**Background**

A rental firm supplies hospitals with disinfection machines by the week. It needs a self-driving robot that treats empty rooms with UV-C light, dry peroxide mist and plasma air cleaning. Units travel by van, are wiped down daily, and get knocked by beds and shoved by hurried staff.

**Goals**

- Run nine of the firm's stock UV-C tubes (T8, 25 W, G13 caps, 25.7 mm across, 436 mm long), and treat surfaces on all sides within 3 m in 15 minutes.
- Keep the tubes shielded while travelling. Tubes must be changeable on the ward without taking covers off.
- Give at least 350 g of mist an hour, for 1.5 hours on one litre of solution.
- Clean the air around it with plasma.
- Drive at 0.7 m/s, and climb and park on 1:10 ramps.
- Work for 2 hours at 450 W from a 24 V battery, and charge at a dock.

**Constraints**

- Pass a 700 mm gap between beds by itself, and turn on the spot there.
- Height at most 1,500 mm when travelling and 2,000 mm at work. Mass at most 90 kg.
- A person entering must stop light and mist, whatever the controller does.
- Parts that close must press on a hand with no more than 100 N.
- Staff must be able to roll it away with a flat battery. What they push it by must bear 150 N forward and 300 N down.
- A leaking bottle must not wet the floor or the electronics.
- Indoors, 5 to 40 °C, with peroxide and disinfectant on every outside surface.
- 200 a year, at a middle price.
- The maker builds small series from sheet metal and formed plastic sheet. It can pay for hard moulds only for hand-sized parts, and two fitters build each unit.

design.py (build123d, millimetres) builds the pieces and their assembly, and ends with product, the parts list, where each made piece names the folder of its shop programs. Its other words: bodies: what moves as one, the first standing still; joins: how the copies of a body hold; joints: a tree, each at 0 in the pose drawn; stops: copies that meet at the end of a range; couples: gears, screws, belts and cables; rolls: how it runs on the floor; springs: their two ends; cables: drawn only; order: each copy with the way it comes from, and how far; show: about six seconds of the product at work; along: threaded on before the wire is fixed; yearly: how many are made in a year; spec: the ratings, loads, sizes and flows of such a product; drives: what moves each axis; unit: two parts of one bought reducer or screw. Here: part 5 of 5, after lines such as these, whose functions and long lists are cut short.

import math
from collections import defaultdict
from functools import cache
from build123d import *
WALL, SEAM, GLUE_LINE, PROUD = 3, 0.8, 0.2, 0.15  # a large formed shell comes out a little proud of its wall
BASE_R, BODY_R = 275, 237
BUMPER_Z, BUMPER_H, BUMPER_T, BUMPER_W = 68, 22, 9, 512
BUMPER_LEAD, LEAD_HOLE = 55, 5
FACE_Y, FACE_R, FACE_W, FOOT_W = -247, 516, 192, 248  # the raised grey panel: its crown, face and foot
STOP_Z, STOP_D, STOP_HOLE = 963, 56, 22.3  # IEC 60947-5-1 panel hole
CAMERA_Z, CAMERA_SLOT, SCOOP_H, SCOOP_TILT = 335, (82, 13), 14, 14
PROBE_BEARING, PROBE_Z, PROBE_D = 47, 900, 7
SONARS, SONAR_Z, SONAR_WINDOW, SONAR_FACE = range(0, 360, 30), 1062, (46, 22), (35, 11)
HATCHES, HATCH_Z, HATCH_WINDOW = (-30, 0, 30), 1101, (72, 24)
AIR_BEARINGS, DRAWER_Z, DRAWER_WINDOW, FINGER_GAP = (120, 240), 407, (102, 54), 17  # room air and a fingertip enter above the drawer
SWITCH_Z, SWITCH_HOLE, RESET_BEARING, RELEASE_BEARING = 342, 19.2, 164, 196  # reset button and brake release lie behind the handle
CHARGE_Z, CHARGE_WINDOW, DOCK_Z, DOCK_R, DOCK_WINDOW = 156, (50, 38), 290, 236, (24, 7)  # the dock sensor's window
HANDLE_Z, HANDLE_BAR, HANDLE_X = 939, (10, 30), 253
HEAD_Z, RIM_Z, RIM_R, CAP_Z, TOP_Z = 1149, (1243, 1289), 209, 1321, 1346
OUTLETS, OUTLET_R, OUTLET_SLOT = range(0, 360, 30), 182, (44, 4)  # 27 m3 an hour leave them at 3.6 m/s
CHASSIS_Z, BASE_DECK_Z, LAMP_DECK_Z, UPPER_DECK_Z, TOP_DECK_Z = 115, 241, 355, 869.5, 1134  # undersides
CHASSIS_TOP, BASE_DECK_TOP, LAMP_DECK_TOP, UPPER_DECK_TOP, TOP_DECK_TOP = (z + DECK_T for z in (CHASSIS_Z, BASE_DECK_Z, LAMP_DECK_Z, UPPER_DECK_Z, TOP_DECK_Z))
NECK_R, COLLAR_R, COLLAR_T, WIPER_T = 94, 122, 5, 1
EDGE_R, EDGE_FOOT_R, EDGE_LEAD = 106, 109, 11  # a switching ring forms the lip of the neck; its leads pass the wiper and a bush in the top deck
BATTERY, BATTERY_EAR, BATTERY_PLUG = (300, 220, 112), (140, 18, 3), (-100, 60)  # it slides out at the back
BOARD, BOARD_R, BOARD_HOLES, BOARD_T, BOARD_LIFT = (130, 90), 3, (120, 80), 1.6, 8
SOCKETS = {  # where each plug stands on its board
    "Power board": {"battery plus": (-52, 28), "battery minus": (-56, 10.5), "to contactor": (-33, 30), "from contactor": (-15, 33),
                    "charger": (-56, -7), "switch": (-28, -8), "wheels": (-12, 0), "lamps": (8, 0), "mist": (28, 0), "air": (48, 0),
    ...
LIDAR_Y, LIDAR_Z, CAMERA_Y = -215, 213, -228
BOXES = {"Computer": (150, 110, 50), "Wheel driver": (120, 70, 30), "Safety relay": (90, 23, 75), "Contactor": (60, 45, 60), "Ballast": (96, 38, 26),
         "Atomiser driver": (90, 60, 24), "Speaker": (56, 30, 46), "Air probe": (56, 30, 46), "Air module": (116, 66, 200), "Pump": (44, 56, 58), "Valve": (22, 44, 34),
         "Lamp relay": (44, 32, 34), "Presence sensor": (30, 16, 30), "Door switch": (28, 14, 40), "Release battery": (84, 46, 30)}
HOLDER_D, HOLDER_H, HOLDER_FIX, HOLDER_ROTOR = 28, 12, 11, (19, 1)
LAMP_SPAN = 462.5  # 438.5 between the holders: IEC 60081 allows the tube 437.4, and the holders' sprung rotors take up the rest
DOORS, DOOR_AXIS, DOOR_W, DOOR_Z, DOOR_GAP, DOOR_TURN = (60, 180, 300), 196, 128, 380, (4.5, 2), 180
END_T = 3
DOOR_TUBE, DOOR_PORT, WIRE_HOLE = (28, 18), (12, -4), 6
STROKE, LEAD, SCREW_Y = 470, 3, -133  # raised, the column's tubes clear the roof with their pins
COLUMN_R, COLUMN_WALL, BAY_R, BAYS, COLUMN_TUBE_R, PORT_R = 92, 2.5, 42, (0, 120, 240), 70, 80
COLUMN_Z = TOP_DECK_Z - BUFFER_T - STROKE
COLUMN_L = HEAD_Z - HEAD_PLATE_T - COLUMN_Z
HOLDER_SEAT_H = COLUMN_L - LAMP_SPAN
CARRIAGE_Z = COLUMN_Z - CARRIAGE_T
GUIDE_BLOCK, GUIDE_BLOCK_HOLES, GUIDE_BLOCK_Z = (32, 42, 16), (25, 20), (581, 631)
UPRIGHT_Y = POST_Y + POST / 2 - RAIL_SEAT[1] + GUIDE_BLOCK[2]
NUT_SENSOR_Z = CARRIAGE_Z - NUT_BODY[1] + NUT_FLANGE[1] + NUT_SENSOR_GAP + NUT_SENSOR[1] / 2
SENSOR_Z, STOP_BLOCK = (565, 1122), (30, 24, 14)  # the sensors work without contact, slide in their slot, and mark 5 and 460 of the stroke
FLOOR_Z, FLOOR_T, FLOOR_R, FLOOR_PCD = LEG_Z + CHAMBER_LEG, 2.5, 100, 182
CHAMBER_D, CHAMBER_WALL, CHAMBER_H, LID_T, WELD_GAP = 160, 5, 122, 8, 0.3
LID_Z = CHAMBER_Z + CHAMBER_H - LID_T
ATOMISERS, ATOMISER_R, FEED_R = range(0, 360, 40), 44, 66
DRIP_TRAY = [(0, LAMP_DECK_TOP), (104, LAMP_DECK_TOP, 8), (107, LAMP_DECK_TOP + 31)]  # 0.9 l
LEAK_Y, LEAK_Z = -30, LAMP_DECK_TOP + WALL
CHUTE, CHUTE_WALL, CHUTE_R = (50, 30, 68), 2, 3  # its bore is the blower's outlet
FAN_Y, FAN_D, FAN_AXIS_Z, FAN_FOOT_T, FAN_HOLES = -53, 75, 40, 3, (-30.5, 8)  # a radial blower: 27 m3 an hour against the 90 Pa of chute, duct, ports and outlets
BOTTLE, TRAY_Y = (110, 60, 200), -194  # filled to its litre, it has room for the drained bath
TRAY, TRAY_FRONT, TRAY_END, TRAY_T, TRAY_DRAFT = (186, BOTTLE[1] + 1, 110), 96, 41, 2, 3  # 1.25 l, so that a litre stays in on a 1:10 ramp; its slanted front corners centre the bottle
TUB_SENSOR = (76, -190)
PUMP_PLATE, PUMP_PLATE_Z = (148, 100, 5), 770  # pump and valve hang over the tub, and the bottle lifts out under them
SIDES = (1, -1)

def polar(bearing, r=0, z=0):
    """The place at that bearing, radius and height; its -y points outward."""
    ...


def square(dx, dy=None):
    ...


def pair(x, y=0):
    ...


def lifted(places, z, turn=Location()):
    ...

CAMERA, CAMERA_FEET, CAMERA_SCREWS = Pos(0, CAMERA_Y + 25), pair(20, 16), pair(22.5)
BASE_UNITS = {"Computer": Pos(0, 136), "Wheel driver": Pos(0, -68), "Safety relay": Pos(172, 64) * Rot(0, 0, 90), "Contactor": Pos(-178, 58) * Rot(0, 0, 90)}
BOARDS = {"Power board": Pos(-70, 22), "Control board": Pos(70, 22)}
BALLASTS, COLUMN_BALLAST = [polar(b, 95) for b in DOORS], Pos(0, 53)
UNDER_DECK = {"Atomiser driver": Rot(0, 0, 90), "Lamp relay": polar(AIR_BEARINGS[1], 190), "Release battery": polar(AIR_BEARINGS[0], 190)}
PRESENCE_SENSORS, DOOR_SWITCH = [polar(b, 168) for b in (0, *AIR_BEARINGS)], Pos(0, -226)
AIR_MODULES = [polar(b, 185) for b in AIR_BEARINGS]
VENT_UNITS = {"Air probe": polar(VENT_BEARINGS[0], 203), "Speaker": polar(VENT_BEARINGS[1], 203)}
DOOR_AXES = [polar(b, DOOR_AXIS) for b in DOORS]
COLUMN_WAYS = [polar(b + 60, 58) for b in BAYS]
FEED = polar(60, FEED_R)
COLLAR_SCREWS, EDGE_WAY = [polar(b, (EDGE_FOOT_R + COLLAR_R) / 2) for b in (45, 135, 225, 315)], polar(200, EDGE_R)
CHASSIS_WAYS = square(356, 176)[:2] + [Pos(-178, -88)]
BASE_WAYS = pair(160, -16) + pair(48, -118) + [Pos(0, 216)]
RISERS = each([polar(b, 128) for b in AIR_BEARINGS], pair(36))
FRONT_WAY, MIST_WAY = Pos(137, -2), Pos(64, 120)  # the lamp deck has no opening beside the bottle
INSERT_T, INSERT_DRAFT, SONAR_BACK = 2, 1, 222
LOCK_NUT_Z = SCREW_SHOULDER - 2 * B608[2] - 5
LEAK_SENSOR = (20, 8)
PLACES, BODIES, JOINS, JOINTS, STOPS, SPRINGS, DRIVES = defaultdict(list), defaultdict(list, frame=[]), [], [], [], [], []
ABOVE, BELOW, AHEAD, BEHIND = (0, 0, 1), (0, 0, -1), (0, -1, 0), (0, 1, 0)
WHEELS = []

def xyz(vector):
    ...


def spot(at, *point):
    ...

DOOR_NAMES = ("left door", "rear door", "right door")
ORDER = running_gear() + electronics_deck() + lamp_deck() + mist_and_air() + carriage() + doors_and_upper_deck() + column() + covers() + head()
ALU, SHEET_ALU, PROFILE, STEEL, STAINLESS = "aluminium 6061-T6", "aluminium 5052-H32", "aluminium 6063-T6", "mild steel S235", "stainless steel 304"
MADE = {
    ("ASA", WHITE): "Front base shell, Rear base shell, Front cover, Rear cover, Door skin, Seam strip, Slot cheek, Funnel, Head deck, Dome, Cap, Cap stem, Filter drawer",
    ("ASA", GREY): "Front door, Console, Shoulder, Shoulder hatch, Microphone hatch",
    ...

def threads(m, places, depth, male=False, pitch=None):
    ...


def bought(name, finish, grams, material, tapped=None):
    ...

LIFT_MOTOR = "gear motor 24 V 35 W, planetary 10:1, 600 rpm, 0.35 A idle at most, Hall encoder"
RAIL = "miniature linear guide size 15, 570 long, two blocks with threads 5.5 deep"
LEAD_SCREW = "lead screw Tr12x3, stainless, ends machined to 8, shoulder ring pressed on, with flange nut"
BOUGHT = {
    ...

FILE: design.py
    "Lift motor shaft": bought(LIFT_MOTOR, "steel", 15, "steel"),
    "Lead screw": bought(LEAD_SCREW, "stainless steel", 520, STAINLESS, threads(8, [Pos(0, 0, LOCK_NUT_Z + 6)], 10, True, 1)),
    "Lead nut": bought(LEAD_SCREW, "bronze", 110, "phosphor bronze"),
    "Rail": bought(RAIL, "steel", 600, "stainless steel 420"),
    "Guide block": bought(RAIL, "steel", 59, "stainless steel 420", threads(3, lifted(square(*GUIDE_BLOCK_HOLES), GUIDE_BLOCK[2]), 5.5)),
}

# ---------------------------------------------------------------- cables and hoses
POWER, CONTROL = BOARDS
RED, SIGNAL, PTFE, HOSE = "#b02020 rubber", "grey rubber", "white rubber", "#e6e2d0 rubber"
BEND = 3.2  # radius, in diameters
MAIN_LEAD, TERMINAL_H = 7, 10  # one core of 10 mm2


def cable(d, finish, *steps):
    """Straight runs joined by bends. A step is a place, (x, y, z), (x, y) at the same height, a new height, or the body that carries what follows."""
    body, corners = "frame", []
    for step in steps:
        if isinstance(step, str):
            body = step
        elif isinstance(step, (int, float)):
            corners.append((body, Vector(corners[-1][1].X, corners[-1][1].Y, step)))
        else:
            point = tuple(step.position if isinstance(step, Location) else step)
            corners.append((body, Vector(*point[:2], point[2] if point[2:] and point[2] else corners[-1][1].Z)))
    runs = [(b[1] - a[1]).normalized() for a, b in zip(corners, corners[1:])]
    through = []
    for (body, corner), before, after in zip(corners, [runs[0], *runs], [*runs, runs[-1]]):
        back = BEND * d * math.tan(math.radians(before.get_angle(after)) / 2)
        through += [[body, xyz(corner - before * back), xyz(before)]] + [[body, xyz(corner + after * back), xyz(after)]] * (back > 0.2)
    return {"d": d, "finish": finish, "through": through}


def plug(board, name, aside=0):
    return BOARDS[board] * Pos(*SOCKETS[board][name], BASE_DECK_TOP + BOARD_LIFT + BOARD_T) * Pos(aside, 0)


def terminal(name):
    """Where a ring lug lies on one of the power board's screw terminals."""
    return plug(POWER, name) * Pos(0, 0, TERMINAL_H)


def lane(hole, bearing, r=6.5):
    """One of the ways, side by side, through a hole in a deck."""
    return Pos(hole.position) * polar(bearing, r)


def base_cables():
    relay, contactor = BASE_UNITS["Safety relay"].position.X - BOXES["Safety relay"][1] / 2, BASE_UNITS["Contactor"].position.X + BOXES["Contactor"][1] / 2
    computer, top = BASE_UNITS["Computer"].position.Y - BOXES["Computer"][1] / 2, BASE_DECK_TOP + BOXES["Computer"][2]
    driver, lidar, back = BASE_DECK_TOP + BOXES["Wheel driver"][2], LIDAR_Y + 25, computer + BOXES["Computer"][1]
    pole, pole_z = BATTERY[1] / 2 + 13, CHASSIS_TOP + BATTERY_PLUG[1]
    cables = [
        cable(4, SIGNAL, (-BATTERY_PLUG[0], pole + 5, pole_z), (-BATTERY_PLUG[0], 150), lane(BASE_WAYS[4], 180, 5), 272, (0, back)),
        cable(4, SIGNAL, (12, DOCK_R - 9, DOCK_Z), (12, back)),
        cable(MAIN_LEAD, RED, terminal("to contactor"), 292, (contactor, 68)),
        cable(MAIN_LEAD, RED, terminal("from contactor"), 292, (contactor, 80)),
        cable(5, RED, plug(POWER, "switch"), 312, (0, 218), SWITCH_Z - 9),
        cable(9, RED, plug(POWER, "wheels"), 308, (-24, -52), driver),
        cable(4, RED, plug(POWER, "computer"), 274, (-144, 20), (-140, 115), (-BOXES["Computer"][0] / 2, 115)),
        cable(4, RED, plug(POWER, "relay"), 281, (-45, -27), (140, -27), (148, 24), (relay, 24)),
        cable(4, RED, plug(POWER, "lidar"), 288, (-36, -60), lane(BASE_WAYS[3], 90, 7.5), 228, (-10, -170), (-10, lidar)),
        cable(5, RED, plug(POWER, "logic"), 277, plug(CONTROL, "logic") * Pos(0, 0, 21.4), plug(CONTROL, "logic")),
        cable(4, SIGNAL, plug(POWER, "link"), 272, (10, -20), (62, -22), plug(CONTROL, "link") * Pos(0, 0, 16.4), plug(CONTROL, "link")),
        cable(5, RED, plug(CONTROL, "drives"), 292, (135, 48), (relay, 48)),
        cable(4, SIGNAL, (relay, 76, 297), (contactor, 76)),
        cable(4, RED, (relay, 21, 262), (146, 21), (138, -46), (BOXES["Wheel driver"][0] / 2, -46)),
        cable(4, SIGNAL, plug(CONTROL, "computer"), 280, (plug(CONTROL, "computer").position.X, computer)),
        cable(4, SIGNAL, (0, computer, 265), (0, BASE_UNITS["Wheel driver"].position.Y + BOXES["Wheel driver"][1] / 2)),
        cable(5, SIGNAL, (0, computer, 286), (0, -40), lane(BASE_WAYS[2], -90, 7.5), 222, (10, -165), (10, lidar)),
        cable(4, SIGNAL, (-12, 110, top), 311, (-12, -60), (-39, -120), (-39, -175, CAMERA_Z), (-39, CAMERA.position.Y)),
        cable(5, RED, plug(CONTROL, "lift"), 296, (0, -92), (0, SCREW_Y + 20)),
    ]
    for s, name, colour in zip(SIDES, ("battery plus", "battery minus"), (RED, "black rubber")):
        up, lug = BASE_WAYS[1] * Pos(-4.5 * s, 0), terminal(name)
        cables.append(cable(MAIN_LEAD, colour, (BATTERY_PLUG[0] - 12, pole - 4, pole_z + 5 * s), (up.position.X, pole - 4), up, 308 + 5 * s, (lug.position.X, lug.position.Y), lug))
    for s, side, down, floor in zip(SIDES, ("left", "right"), BASE_WAYS[2:4], CHASSIS_WAYS[1:]):
        cables.append(cable(7, "black rubber", (s * 48, -70, driver), 300, down, 185, (s * 172, -121), floor * Pos(0, 0, 140), 88, (s * 110, -62), f"{side} suspension", (s * 36, -58, 80), (s * 36, -23)))
        cables.append(cable(3, RED, (-s * 11, 252, CHARGE_Z), lane(BASE_WAYS[4], -s * 60, 5), 302, (plug(POWER, "charger").position.X - 2 * s, plug(POWER, "charger").position.Y), BASE_DECK_TOP + BOARD_LIFT + BOARD_T))
    for bearing, hole, k in zip((BUMPER_LEAD, 180 - BUMPER_LEAD), CHASSIS_WAYS[1::-1], SIDES):
        up = lane(BASE_WAYS[0], 90 - 70 * k, 5)
        cables.append(cable(4, SIGNAL, polar(bearing, BASE_R + 1, BUMPER_Z), polar(bearing, 250), lane(hole, 90, 7) * Pos(0, 0, 100), 140, (162, -k * 74, 170), up * Pos(0, 0, 220), 293 + 3 * k, (52, -44 - 5 * k), driver))
    return cables


LAMP_RELAY = UNDER_DECK["Lamp relay"] * Pos(0, BOXES["Lamp relay"][1] / 2)  # its inner face
LAMP_WIRE = 1.5  # 0.5 mm2 in PTFE


def lamp_cables():
    under = LAMP_DECK_Z - BOXES["Ballast"][2]
    cables = [cable(6, RED, plug(POWER, "lamps"), 294, LAMP_RELAY * Pos(-14, 22), 335, LAMP_RELAY * Pos(-14, 0)),
              cable(6, RED, LAMP_RELAY * Pos(14, 0, 335), LAMP_RELAY * Pos(14, 22), (-150, 10), BALLASTS[2] * Pos(-20, -45), BALLASTS[2] * Pos(-20, -19))]
    for a, b in ((2, 0), (0, 1)):
        cables.append(cable(6, RED, BALLASTS[a] * Pos(30, 19, 342), BALLASTS[a] * Pos(30, 40), BALLASTS[b] * Pos(-30, 40), BALLASTS[b] * Pos(-30, 19)))
    low, high = DOOR_Z + END_T + 8, DOOR_Z + END_T + LAMP_SPAN - 8
    for ballast, axis, door in zip(BALLASTS, DOOR_AXES, DOOR_NAMES):
        for s in SIDES:
            for n, (top, pin) in enumerate((top, pin) for top in (0, 1) for pin in SIDES):
                x, holder = s * DOOR_TUBE[0] + 0.8 * pin, DOOR_TUBE[1] - HOLDER_D / 2 + 0.5
                way_up = [398, axis * Pos(s * (3 + pin), -14, 412), axis * Pos(x, -14, 440), high] if top else [low, axis * Pos(s * (5 + pin), -14), axis * Pos(x, -14)]
                cables.append(cable(LAMP_WIRE, PTFE, ballast * Pos(37 + s, 2 * n - 3, under), 316 + 1.6 * n, axis * polar(s * (22.5 + 45 * n), 2.1), door, *way_up, axis * Pos(x, holder)))
    end, top_z = BOXES["Ballast"][0] / 2, COLUMN_Z + COLUMN_L - 8
    for n, (bay, round_by) in enumerate(zip(BAYS, ((25,), (95,), (90, 120, 150, 180, 215)))):
        for k, (top, pin) in enumerate((top, pin) for top in (0, 1) for pin in SIDES):
            z, out_z = COLUMN_Z + HOLDER_SEAT_H + 8 + 2 * n + 12 * top, top_z if top else COLUMN_Z + HOLDER_SEAT_H + 8
            start, aside = COLUMN_BALLAST * Pos(0, 2 * k - 3, CARRIAGE_Z - 20 + 2 * n), Pos(0.8 * pin, 0)
            turn_out = [polar(bay, 38) * aside, out_z] if top else [polar(bay, 38, out_z) * aside]
            bundle = lane(COLUMN_WAYS[0], 120 * n + 40 * k, 2.4 if k < 3 else 0.9)
            cables.append(cable(LAMP_WIRE, PTFE, "lift", start * Pos(end, 0), start * Pos(end + 10 + 1.6 * k, 0), bundle, z, *[polar(b, 41 + pin) for b in round_by], *turn_out,
                                polar(bay, COLUMN_TUBE_R - HOLDER_D / 2 + 0.5) * aside))
    loop = polar(AIR_BEARINGS[1])

    def lift_loop(x, z):
        """Up beside a rear post, over, and down through a grommet, where it is tied: only the loop below moves, 18 clear of the well's edge."""
        return [890, loop * Pos(x - 4, -157, z), loop * Pos(4 - x, -157), loop * Pos(-x, -128, 890), CARRIAGE_Z - 74, loop * Pos(-x, -68), "lift"]

    cables.append(cable(6, RED, BALLASTS[2] * Pos(-48, 0, 335), loop * Pos(32, -128), *lift_loop(32, 918), CARRIAGE_Z - BOXES["Ballast"][2]))
    cables.append(cable(4, SIGNAL, plug(CONTROL, "ring"), 323, (-20, 36), loop * Pos(41, -128), *lift_loop(41, 926), CARRIAGE_Z - 36, (-58, 60), COLUMN_WAYS[2], RIM_Z[0] + 10, polar(BAYS[2] + 60, 178)))
    cables.append(cable(3, SIGNAL, plug(CONTROL, "nut"), 318, (-20, 28), loop * Pos(37, -128), *lift_loop(37, 934), CARRIAGE_Z - 44, (-70, 40), (-70, -60, NUT_SENSOR_Z), (-30, -82), (0, -82), (0, UPRIGHT_Y)))
    return cables


def guard_cables():
    """The chain of presence sensors that holds the lamp relay in, the door switch in the stop chain, and the neck's switching edge."""
    sensor = TOP_DECK_Z - BOXES["Presence sensor"][2]
    rear = PRESENCE_SENSORS[1:]
    chain = [
        cable(4, RED, plug(POWER, "relay", 3), 300, LAMP_RELAY * Pos(-4, 18), 345, LAMP_RELAY * Pos(-4, 0)),
        cable(3, SIGNAL, plug(CONTROL, "presence"), 305, LAMP_RELAY * Pos(3, 18), 345, LAMP_RELAY * Pos(3, 0)),
        cable(4, SIGNAL, LAMP_RELAY * Pos(18, 0, 327), LAMP_RELAY * Pos(18, 14), RISERS[2] * Pos(-6, -6), sensor - 30, rear[1] * Pos(8, 0), sensor),
        cable(5, "yellow rubber", (-9, FACE_Y + 49, STOP_Z), (-9, -178), (-37, -149, 930), 845, (-32, DOOR_SWITCH.position.Y), DOOR_SWITCH * Pos(-BOXES["Door switch"][0] / 2, 0)),
    ]
    for s in SIDES:
        edge, side = plug(CONTROL, "edge"), Pos(0, 0.8 * s)
        chain.append(cable(1.5, SIGNAL, EDGE_WAY * side * Pos(0, 0, TOP_DECK_TOP + WIPER_T), sensor, polar(220, EDGE_R) * side, polar(240, EDGE_R) * side, RISERS[2] * Pos(-4, 6) * side, 320 + 0.8 * s, (-20, -12),
                           edge * side * Pos(0, 0, 64.4 + 0.8 * s), edge * side))
    for a, b in ((AIR_BEARINGS[1], AIR_BEARINGS[0]), (AIR_BEARINGS[0], 0)):
        arc = [polar(a - k, 182) for k in range(20, 120, 20)]
        chain.append(cable(4, SIGNAL, polar(a, 168, sensor) * Pos(-8, 0), sensor - 16, *arc, polar(b, 168) * Pos(8, 0), sensor))
    return chain


def mist_cables():
    driver, cups, pump = LAMP_DECK_Z - BOXES["Atomiser driver"][2], FLOOR_Z + FLOOR_T - 10, PUMP_PLATE_Z

    def forward(k, z):
        """Up through the lamp deck at the side, and round the chamber toward the front."""
        return [lane(FRONT_WAY, 72 * k), z, (104, -28), (76, -72)]

    def into_tray(offset):
        """Up beside the drip tray, over its rim, and down to a drip loop inside it."""
        return [MIST_WAY * offset, DRIP_TRAY[-1][1] + 12, Pos(33, 90) * offset, Pos(8, 16, LAMP_DECK_TOP + 20) * offset]

    cables = [cable(1.2, PTFE, Pos(12, 28, driver) * polar(b, 6) * at, driver - 7, *into_tray(polar(b, 4 + at.position.X / 2)), polar(b, ATOMISER_R, cups - 16) * at, cups) for b in ATOMISERS for at in pair(2)]
    for s in SIDES:
        cables.append(cable(1.5, SIGNAL, plug(CONTROL, "level", s), 308 + s, *into_tray(Pos(s, -8)), (s, 0, cups - 16), cups))
        cables.append(cable(1.5, SIGNAL, plug(CONTROL, "leak", s), 302 + s, *into_tray(Pos(s, 8)), (s, LEAK_Y), LEAK_Z + LEAK_SENSOR[1]))
        up, down = lane(FRONT_WAY, 0) * Pos(s, 0), Pos(*TUB_SENSOR) * Pos(s, 0)
        cables.append(cable(1.5, SIGNAL, plug(CONTROL, "tub leak", s), 314 + s, up, 494 + s, (104, -28), (76, -72), (84, -120), down, LAMP_DECK_TOP + TRAY_T + LEAK_SENSOR[1]))
    cables += [
        cable(4, RED, plug(POWER, "mist"), 298, LAMP_RELAY * Pos(-7, 30), 326, LAMP_RELAY * Pos(-7, 0)),
        cable(4, RED, LAMP_RELAY * Pos(7, 0, 326), LAMP_RELAY * Pos(7, 30), (-70, 34, 314), (-8, 8), driver),
        cable(4, RED, plug(CONTROL, "fan"), 314, lane(RISERS[0], -90), LID_Z + LID_T + FAN_AXIS_Z, (68, 10), (68, FAN_Y), (FAN_D - CHUTE[0] / 2, FAN_Y)),
        cable(4, RED, plug(CONTROL, "pump"), 304, *forward(4, 500), (88, -120), (88, -163), (62, -170), pump - 60, (-40, -170), pump - 42),
        cable(4, RED, plug(CONTROL, "valve"), 299, *forward(2, 506), (84, -120), (84, -166), (69, -186), pump - 25, (53, -186)),
        cable(4, SIGNAL, plug(CONTROL, "lower limit"), 310, *forward(3, 482), (38, -108), (38, -146), SENSOR_Z[0] - 8),
        cable(4, SIGNAL, plug(CONTROL, "upper limit"), 305, *forward(1, 476), (38, -108), (38, -159), 590, (37, -149, 614), SENSOR_Z[1] - 8),
        cable(6, HOSE, (0, TRAY_Y, LAMP_DECK_TOP + 8), pump - 80, (-16, TRAY_Y, pump - 55), pump - 41),
        cable(6, HOSE, (-31, -180, pump + 13), pump + 38, (42, -180), pump + 7),
        cable(6, HOSE, (42, -184, pump - 35), pump - 58, (69, -212), 480, (88, -138), DRIP_TRAY[-1][1] + 9, (78, -100), FEED, cups),
    ]
    for s, riser, module in zip(SIDES, RISERS[::3], AIR_MODULES):
        cables.append(cable(4, RED, plug(POWER, "air", 2.2 * s), 317, riser * Pos(0, -6.5), 400, module * Pos(s * 36, BOXES["Air module"][1] / 2)))
    return cables

def top_cables():
    relay, top = BASE_UNITS["Safety relay"].position.X - BOXES["Safety relay"][1] / 2, BASE_DECK_TOP + BOXES["Computer"][2]
    servo, sonar, vent = 16, SONAR_BACK - 8, BOXES["Speaker"][1] / 2
    probe, speaker = VENT_UNITS.values()
    reserve, release = UNDER_DECK["Release battery"] * Pos(0, BOXES["Release battery"][1] / 2), [polar(b, 135) for b in (156, 176, RELEASE_BEARING)]
    cables = [
        cable(5, "yellow rubber", (0, FACE_Y + 49, STOP_Z), (0, -178), (50, -178, 976), (115, -150), lane(RISERS[1], 90), 305, (relay, 33)),
        cable(5, RED, plug(CONTROL, "servos"), 308, lane(RISERS[1], -90), 920, DOOR_AXES[0] * Pos(-10, 45), DOOR_AXES[0] * Pos(-10, servo)),
        cable(4, SIGNAL, plug(CONTROL, "sonars"), 320, lane(RISERS[1], 180), SONAR_Z, polar(90, 190), polar(90, sonar)),
        cable(4, SIGNAL, plug(CONTROL, "humidity"), 299, lane(RISERS[1], 0), PROBE_Z, polar(PROBE_BEARING, 150), polar(PROBE_BEARING, BODY_R - WALL - 14)),
        cable(4, SIGNAL, plug(CONTROL, "air probe"), 310, lane(RISERS[0], 0), 895, probe * Pos(0, vent)),
        cable(4, SIGNAL, (relay, 100, 306), lane(RISERS[0], 200), 918, polar(RESET_BEARING, 185), polar(RESET_BEARING, BODY_R - 24, HANDLE_Z)),
        cable(4, SIGNAL, polar(RESET_BEARING, BODY_R - 12, HANDLE_Z) * Pos(9.5, 0), polar(RELEASE_BEARING, BODY_R - 12) * Pos(-9.5, 0)),
        cable(4, RED, reserve * Pos(14, 0, 332), reserve * Pos(14, 16), lane(RISERS[0], 90), 900, *release, polar(RELEASE_BEARING, 190, HANDLE_Z), polar(RELEASE_BEARING, BODY_R - 24)),
        cable(4, RED, reserve * Pos(-14, 0, 332), reserve * Pos(-14, 16), (100, 20, 322), (30, -42, 300), BASE_DECK_TOP + BOXES["Wheel driver"][2]),
        cable(4, SIGNAL, (-68, 88, top), 310, RISERS[2] * Pos(0, -8), 885, polar(248, 172), speaker * Pos(0, vent + 14), speaker * Pos(0, vent)),
    ]
    for s, riser in zip(SIDES, (RISERS[1], RISERS[2] * Pos(5, 7))):
        cables.append(cable(4, SIGNAL, (s * 27, 110, top), 310 if s > 0 else 326, riser, HATCH_Z, polar(s * 55, 170), polar(s * 30, 190), polar(s * 30, 212)))
    for a, b in zip(DOORS, DOORS[1:]):
        arc = [polar(a + k, 168) for k in (30, 60, 90)]
        cables.append(cable(5, RED, polar(a, DOOR_AXIS, 938) * Pos(10, servo), polar(a, 156) * Pos(10, 0), *arc, polar(b, 156) * Pos(-10, 0), polar(b, DOOR_AXIS) * Pos(-10, servo)))
    for a, b in zip(SONARS, SONARS[1:]):
        cables.append(cable(4, SIGNAL, polar(a, sonar, SONAR_Z) * Pos(12, 0), polar(a, 198) * Pos(12, 0), polar(b, 198) * Pos(-12, 0), polar(b, sonar) * Pos(-12, 0)))
    return cables


CABLES = base_cables() + lamp_cables() + guard_cables() + mist_cables() + top_cables()

product = {
    "name": "Hospital disinfection robot",
    "yearly": 200,
    "pieces": {**{name: {"folder": name.lower().replace(" ", "_"), "material": material, "finish": finish} for (material, finish), names in MADE.items() for name in names.split(", ")}, **BOUGHT},
    "bodies": dict(BODIES),
    "joins": JOINS,
    "joints": JOINTS,
    "stops": STOPS,
    "springs": SPRINGS,
    "couples": [{"follows": "lift screw", "drive": "lift", "ratio": -360 / LEAD, "between": ["Lead screw-1", "Lead nut-1"], "unit": True}],
    "drives": DRIVES,
    "rolls": {"along": list(AHEAD), "wheels": WHEELS},
    # Rails. BAT: 24 V from the battery, 41 A at the peak of all loads, 19 A at work (50 A fuse, 10 mm2); battery and contactor leads end in ring lugs on 85 A screw terminals, plus M5 and minus M4.
    #   It is charged at 6 A from the dock's two contacts through two diodes and a 10 A fuse.
    #   LOGIC: 24 V 7 A at its peak from BAT through a 10 A fuse and the main switch (1.5 mm2). Each lead that leaves it has a fuse of its own: control board 6.3 A (1 mm2),
    #   safety relay with presence sensors, wheel driver's logic and brakes 2 A, lidar 0.5 A; and on the control board servos 2 A, fan 1 A, light ring, valve and lift sensors 0.5 A each, 5 V sensors 1 A.
    #   Leads on XH and PH plugs are 0.34 mm2, and bear 3 A.
    #   SAFE: 24 V 34.5 A at its peak from BAT through the contactor; on the power board wheels (20 A, fuse 25), lamps (10 A, fuse 15), mist (3.2 A, fuse 5) and air (1.3 A, fuse 3), on four unlike sockets.
    #   The control board's SAFE (4.2 A at its peak, "drives" plug) and the wheel brakes (0.7 A) each come from LOGIC through a contact of the safety relay.
    #   12 V 3 A, stepped down on the power board: computer, by its USB depth camera and dock sensor, and the gates of the three switched rails. 5 V 1 A, on the control board: controller and sensors.
    # Battery: its gauge tells the computer by CAN the charge, the temperature and the current, and so whether the dock charges. The dock sensor sees the dock's beacon.
    # Wheel motors (10 A peak), their brakes and encoders: wheel driver, one hybrid cable each; the driver takes its orders from the computer by CAN.
    #   It speeds up and slows down at 0.5 m/s2, and creeps at 0.1 m/s within 0.5 m of what lidar or sonars see.
    # Lift motor (2.8 A upward, 0.7 A downward) and its encoder: H-bridge and inputs of the control board, "lift" cable. Limit switches: "lower limit" and "upper limit".
    #   The higher current is switched in by the upward signal itself. The head follows the nut down by its weight, 75 N against about 25 N of seals and guides.
    #   Whatever holds it up, anywhere under the funnel, parts nut and carriage: the nut sensor ("nut") then stops the motor and raises the head again, as does the neck edge ("edge").
    # Door servos: "servos" cable, supply and RS-485, looped from door to door. The twelve sonars: "sonars" cable on the same bus, looped round the shoulder.
    # Ballasts: "lamps" cable through the lamp relay, looped from one to the next and up the lift's loop. Each tube's four pins: a wire each, through the hollow pivots or the column.
    # Atomisers: atomiser driver on "mist", through the lamp relay's second contact, a pair each. Air modules with their fans: "air". The control board switches these three rails by the "link" cable.
    #   The lamp relay's coil hangs on the three presence sensors in series, so that a person stops lamps and mist whatever the controller does;
    #   its breaking contact reports on "presence".
    # Pump: second H-bridge. Valve, mist fan, light ring: transistors of the control board. Level switch, two leak sensors, humidity and air probes: its inputs. Each has a plug of its name.
    #   A wet leak sensor, in the drip tray or in the bottle's tub, stops pump and mist, and so does a float that the pump can't raise, which tells of an empty bottle.
    # Lidar (Ethernet), depth camera, microphones, speaker and control board (RS-485): computer.
    # Stop button and front door switch (two channels each, in series, yellow cables): safety relay. It drops the contactor's coil, the control board's SAFE and the brakes' supply, so that lift, pump,
    #   all other drives, lamps, mist and plasma are dead while the bottle is changed, and the wheel brakes close. Only the reset button behind the handle brings them back.
    # Bumpers: inputs of the wheel driver. Each bars travel toward its own end and is reported by CAN, so that the robot backs off by itself.
    # Brake release, a latching button behind the handle: it gives the release battery's 24 V to the wheel driver's release input, which lifts both brakes for 50 minutes even with the
    #   main battery flat or out. Its breaking contact opens the stop chain meanwhile. LOGIC keeps the release battery charged through the same cable.
    # The leads of parts on a cover have a plug and 300 of slack, and all runs are tied to posts and decks; the three leads of the lift's loop are drag-chain cables in one braided sleeve.
    # Plugs, slack, sleeve and ties are not drawn
    "cables": CABLES,
    "order": ORDER,
    "show": [
        {"move": {"roll": 500}, "seconds": 1.5},
        {"move": {"lift": STROKE, **{door: DOOR_TURN for door in DOOR_NAMES}}, "seconds": 2.5},
        {"light": True, "seconds": 0.5},
        {"move": {"roll": 900}, "seconds": 1.5},
        {"light": False, "seconds": 0.2},
        {"move": {"lift": 0, **{door: 0 for door in DOOR_NAMES}}, "seconds": 2},
    ],
    "spec": {"size": [None, None, 1350], "grams": 88000, "volts": 24, "watts": 450, "run_hours": 2,
             "loads": [{"on": "Handle-1", "newtons": 150, "way": list(AHEAD)}, {"on": "Handle-1", "newtons": 300, "way": list(BELOW)}],
             "flows": [{"of": "air", "bar": 0.001, "in": [0, FAN_Y, LID_Z], "out": spot(polar(0, OUTLET_R), 0, 0, RIM_Z[1] + 4), "bore": 5}]},
}
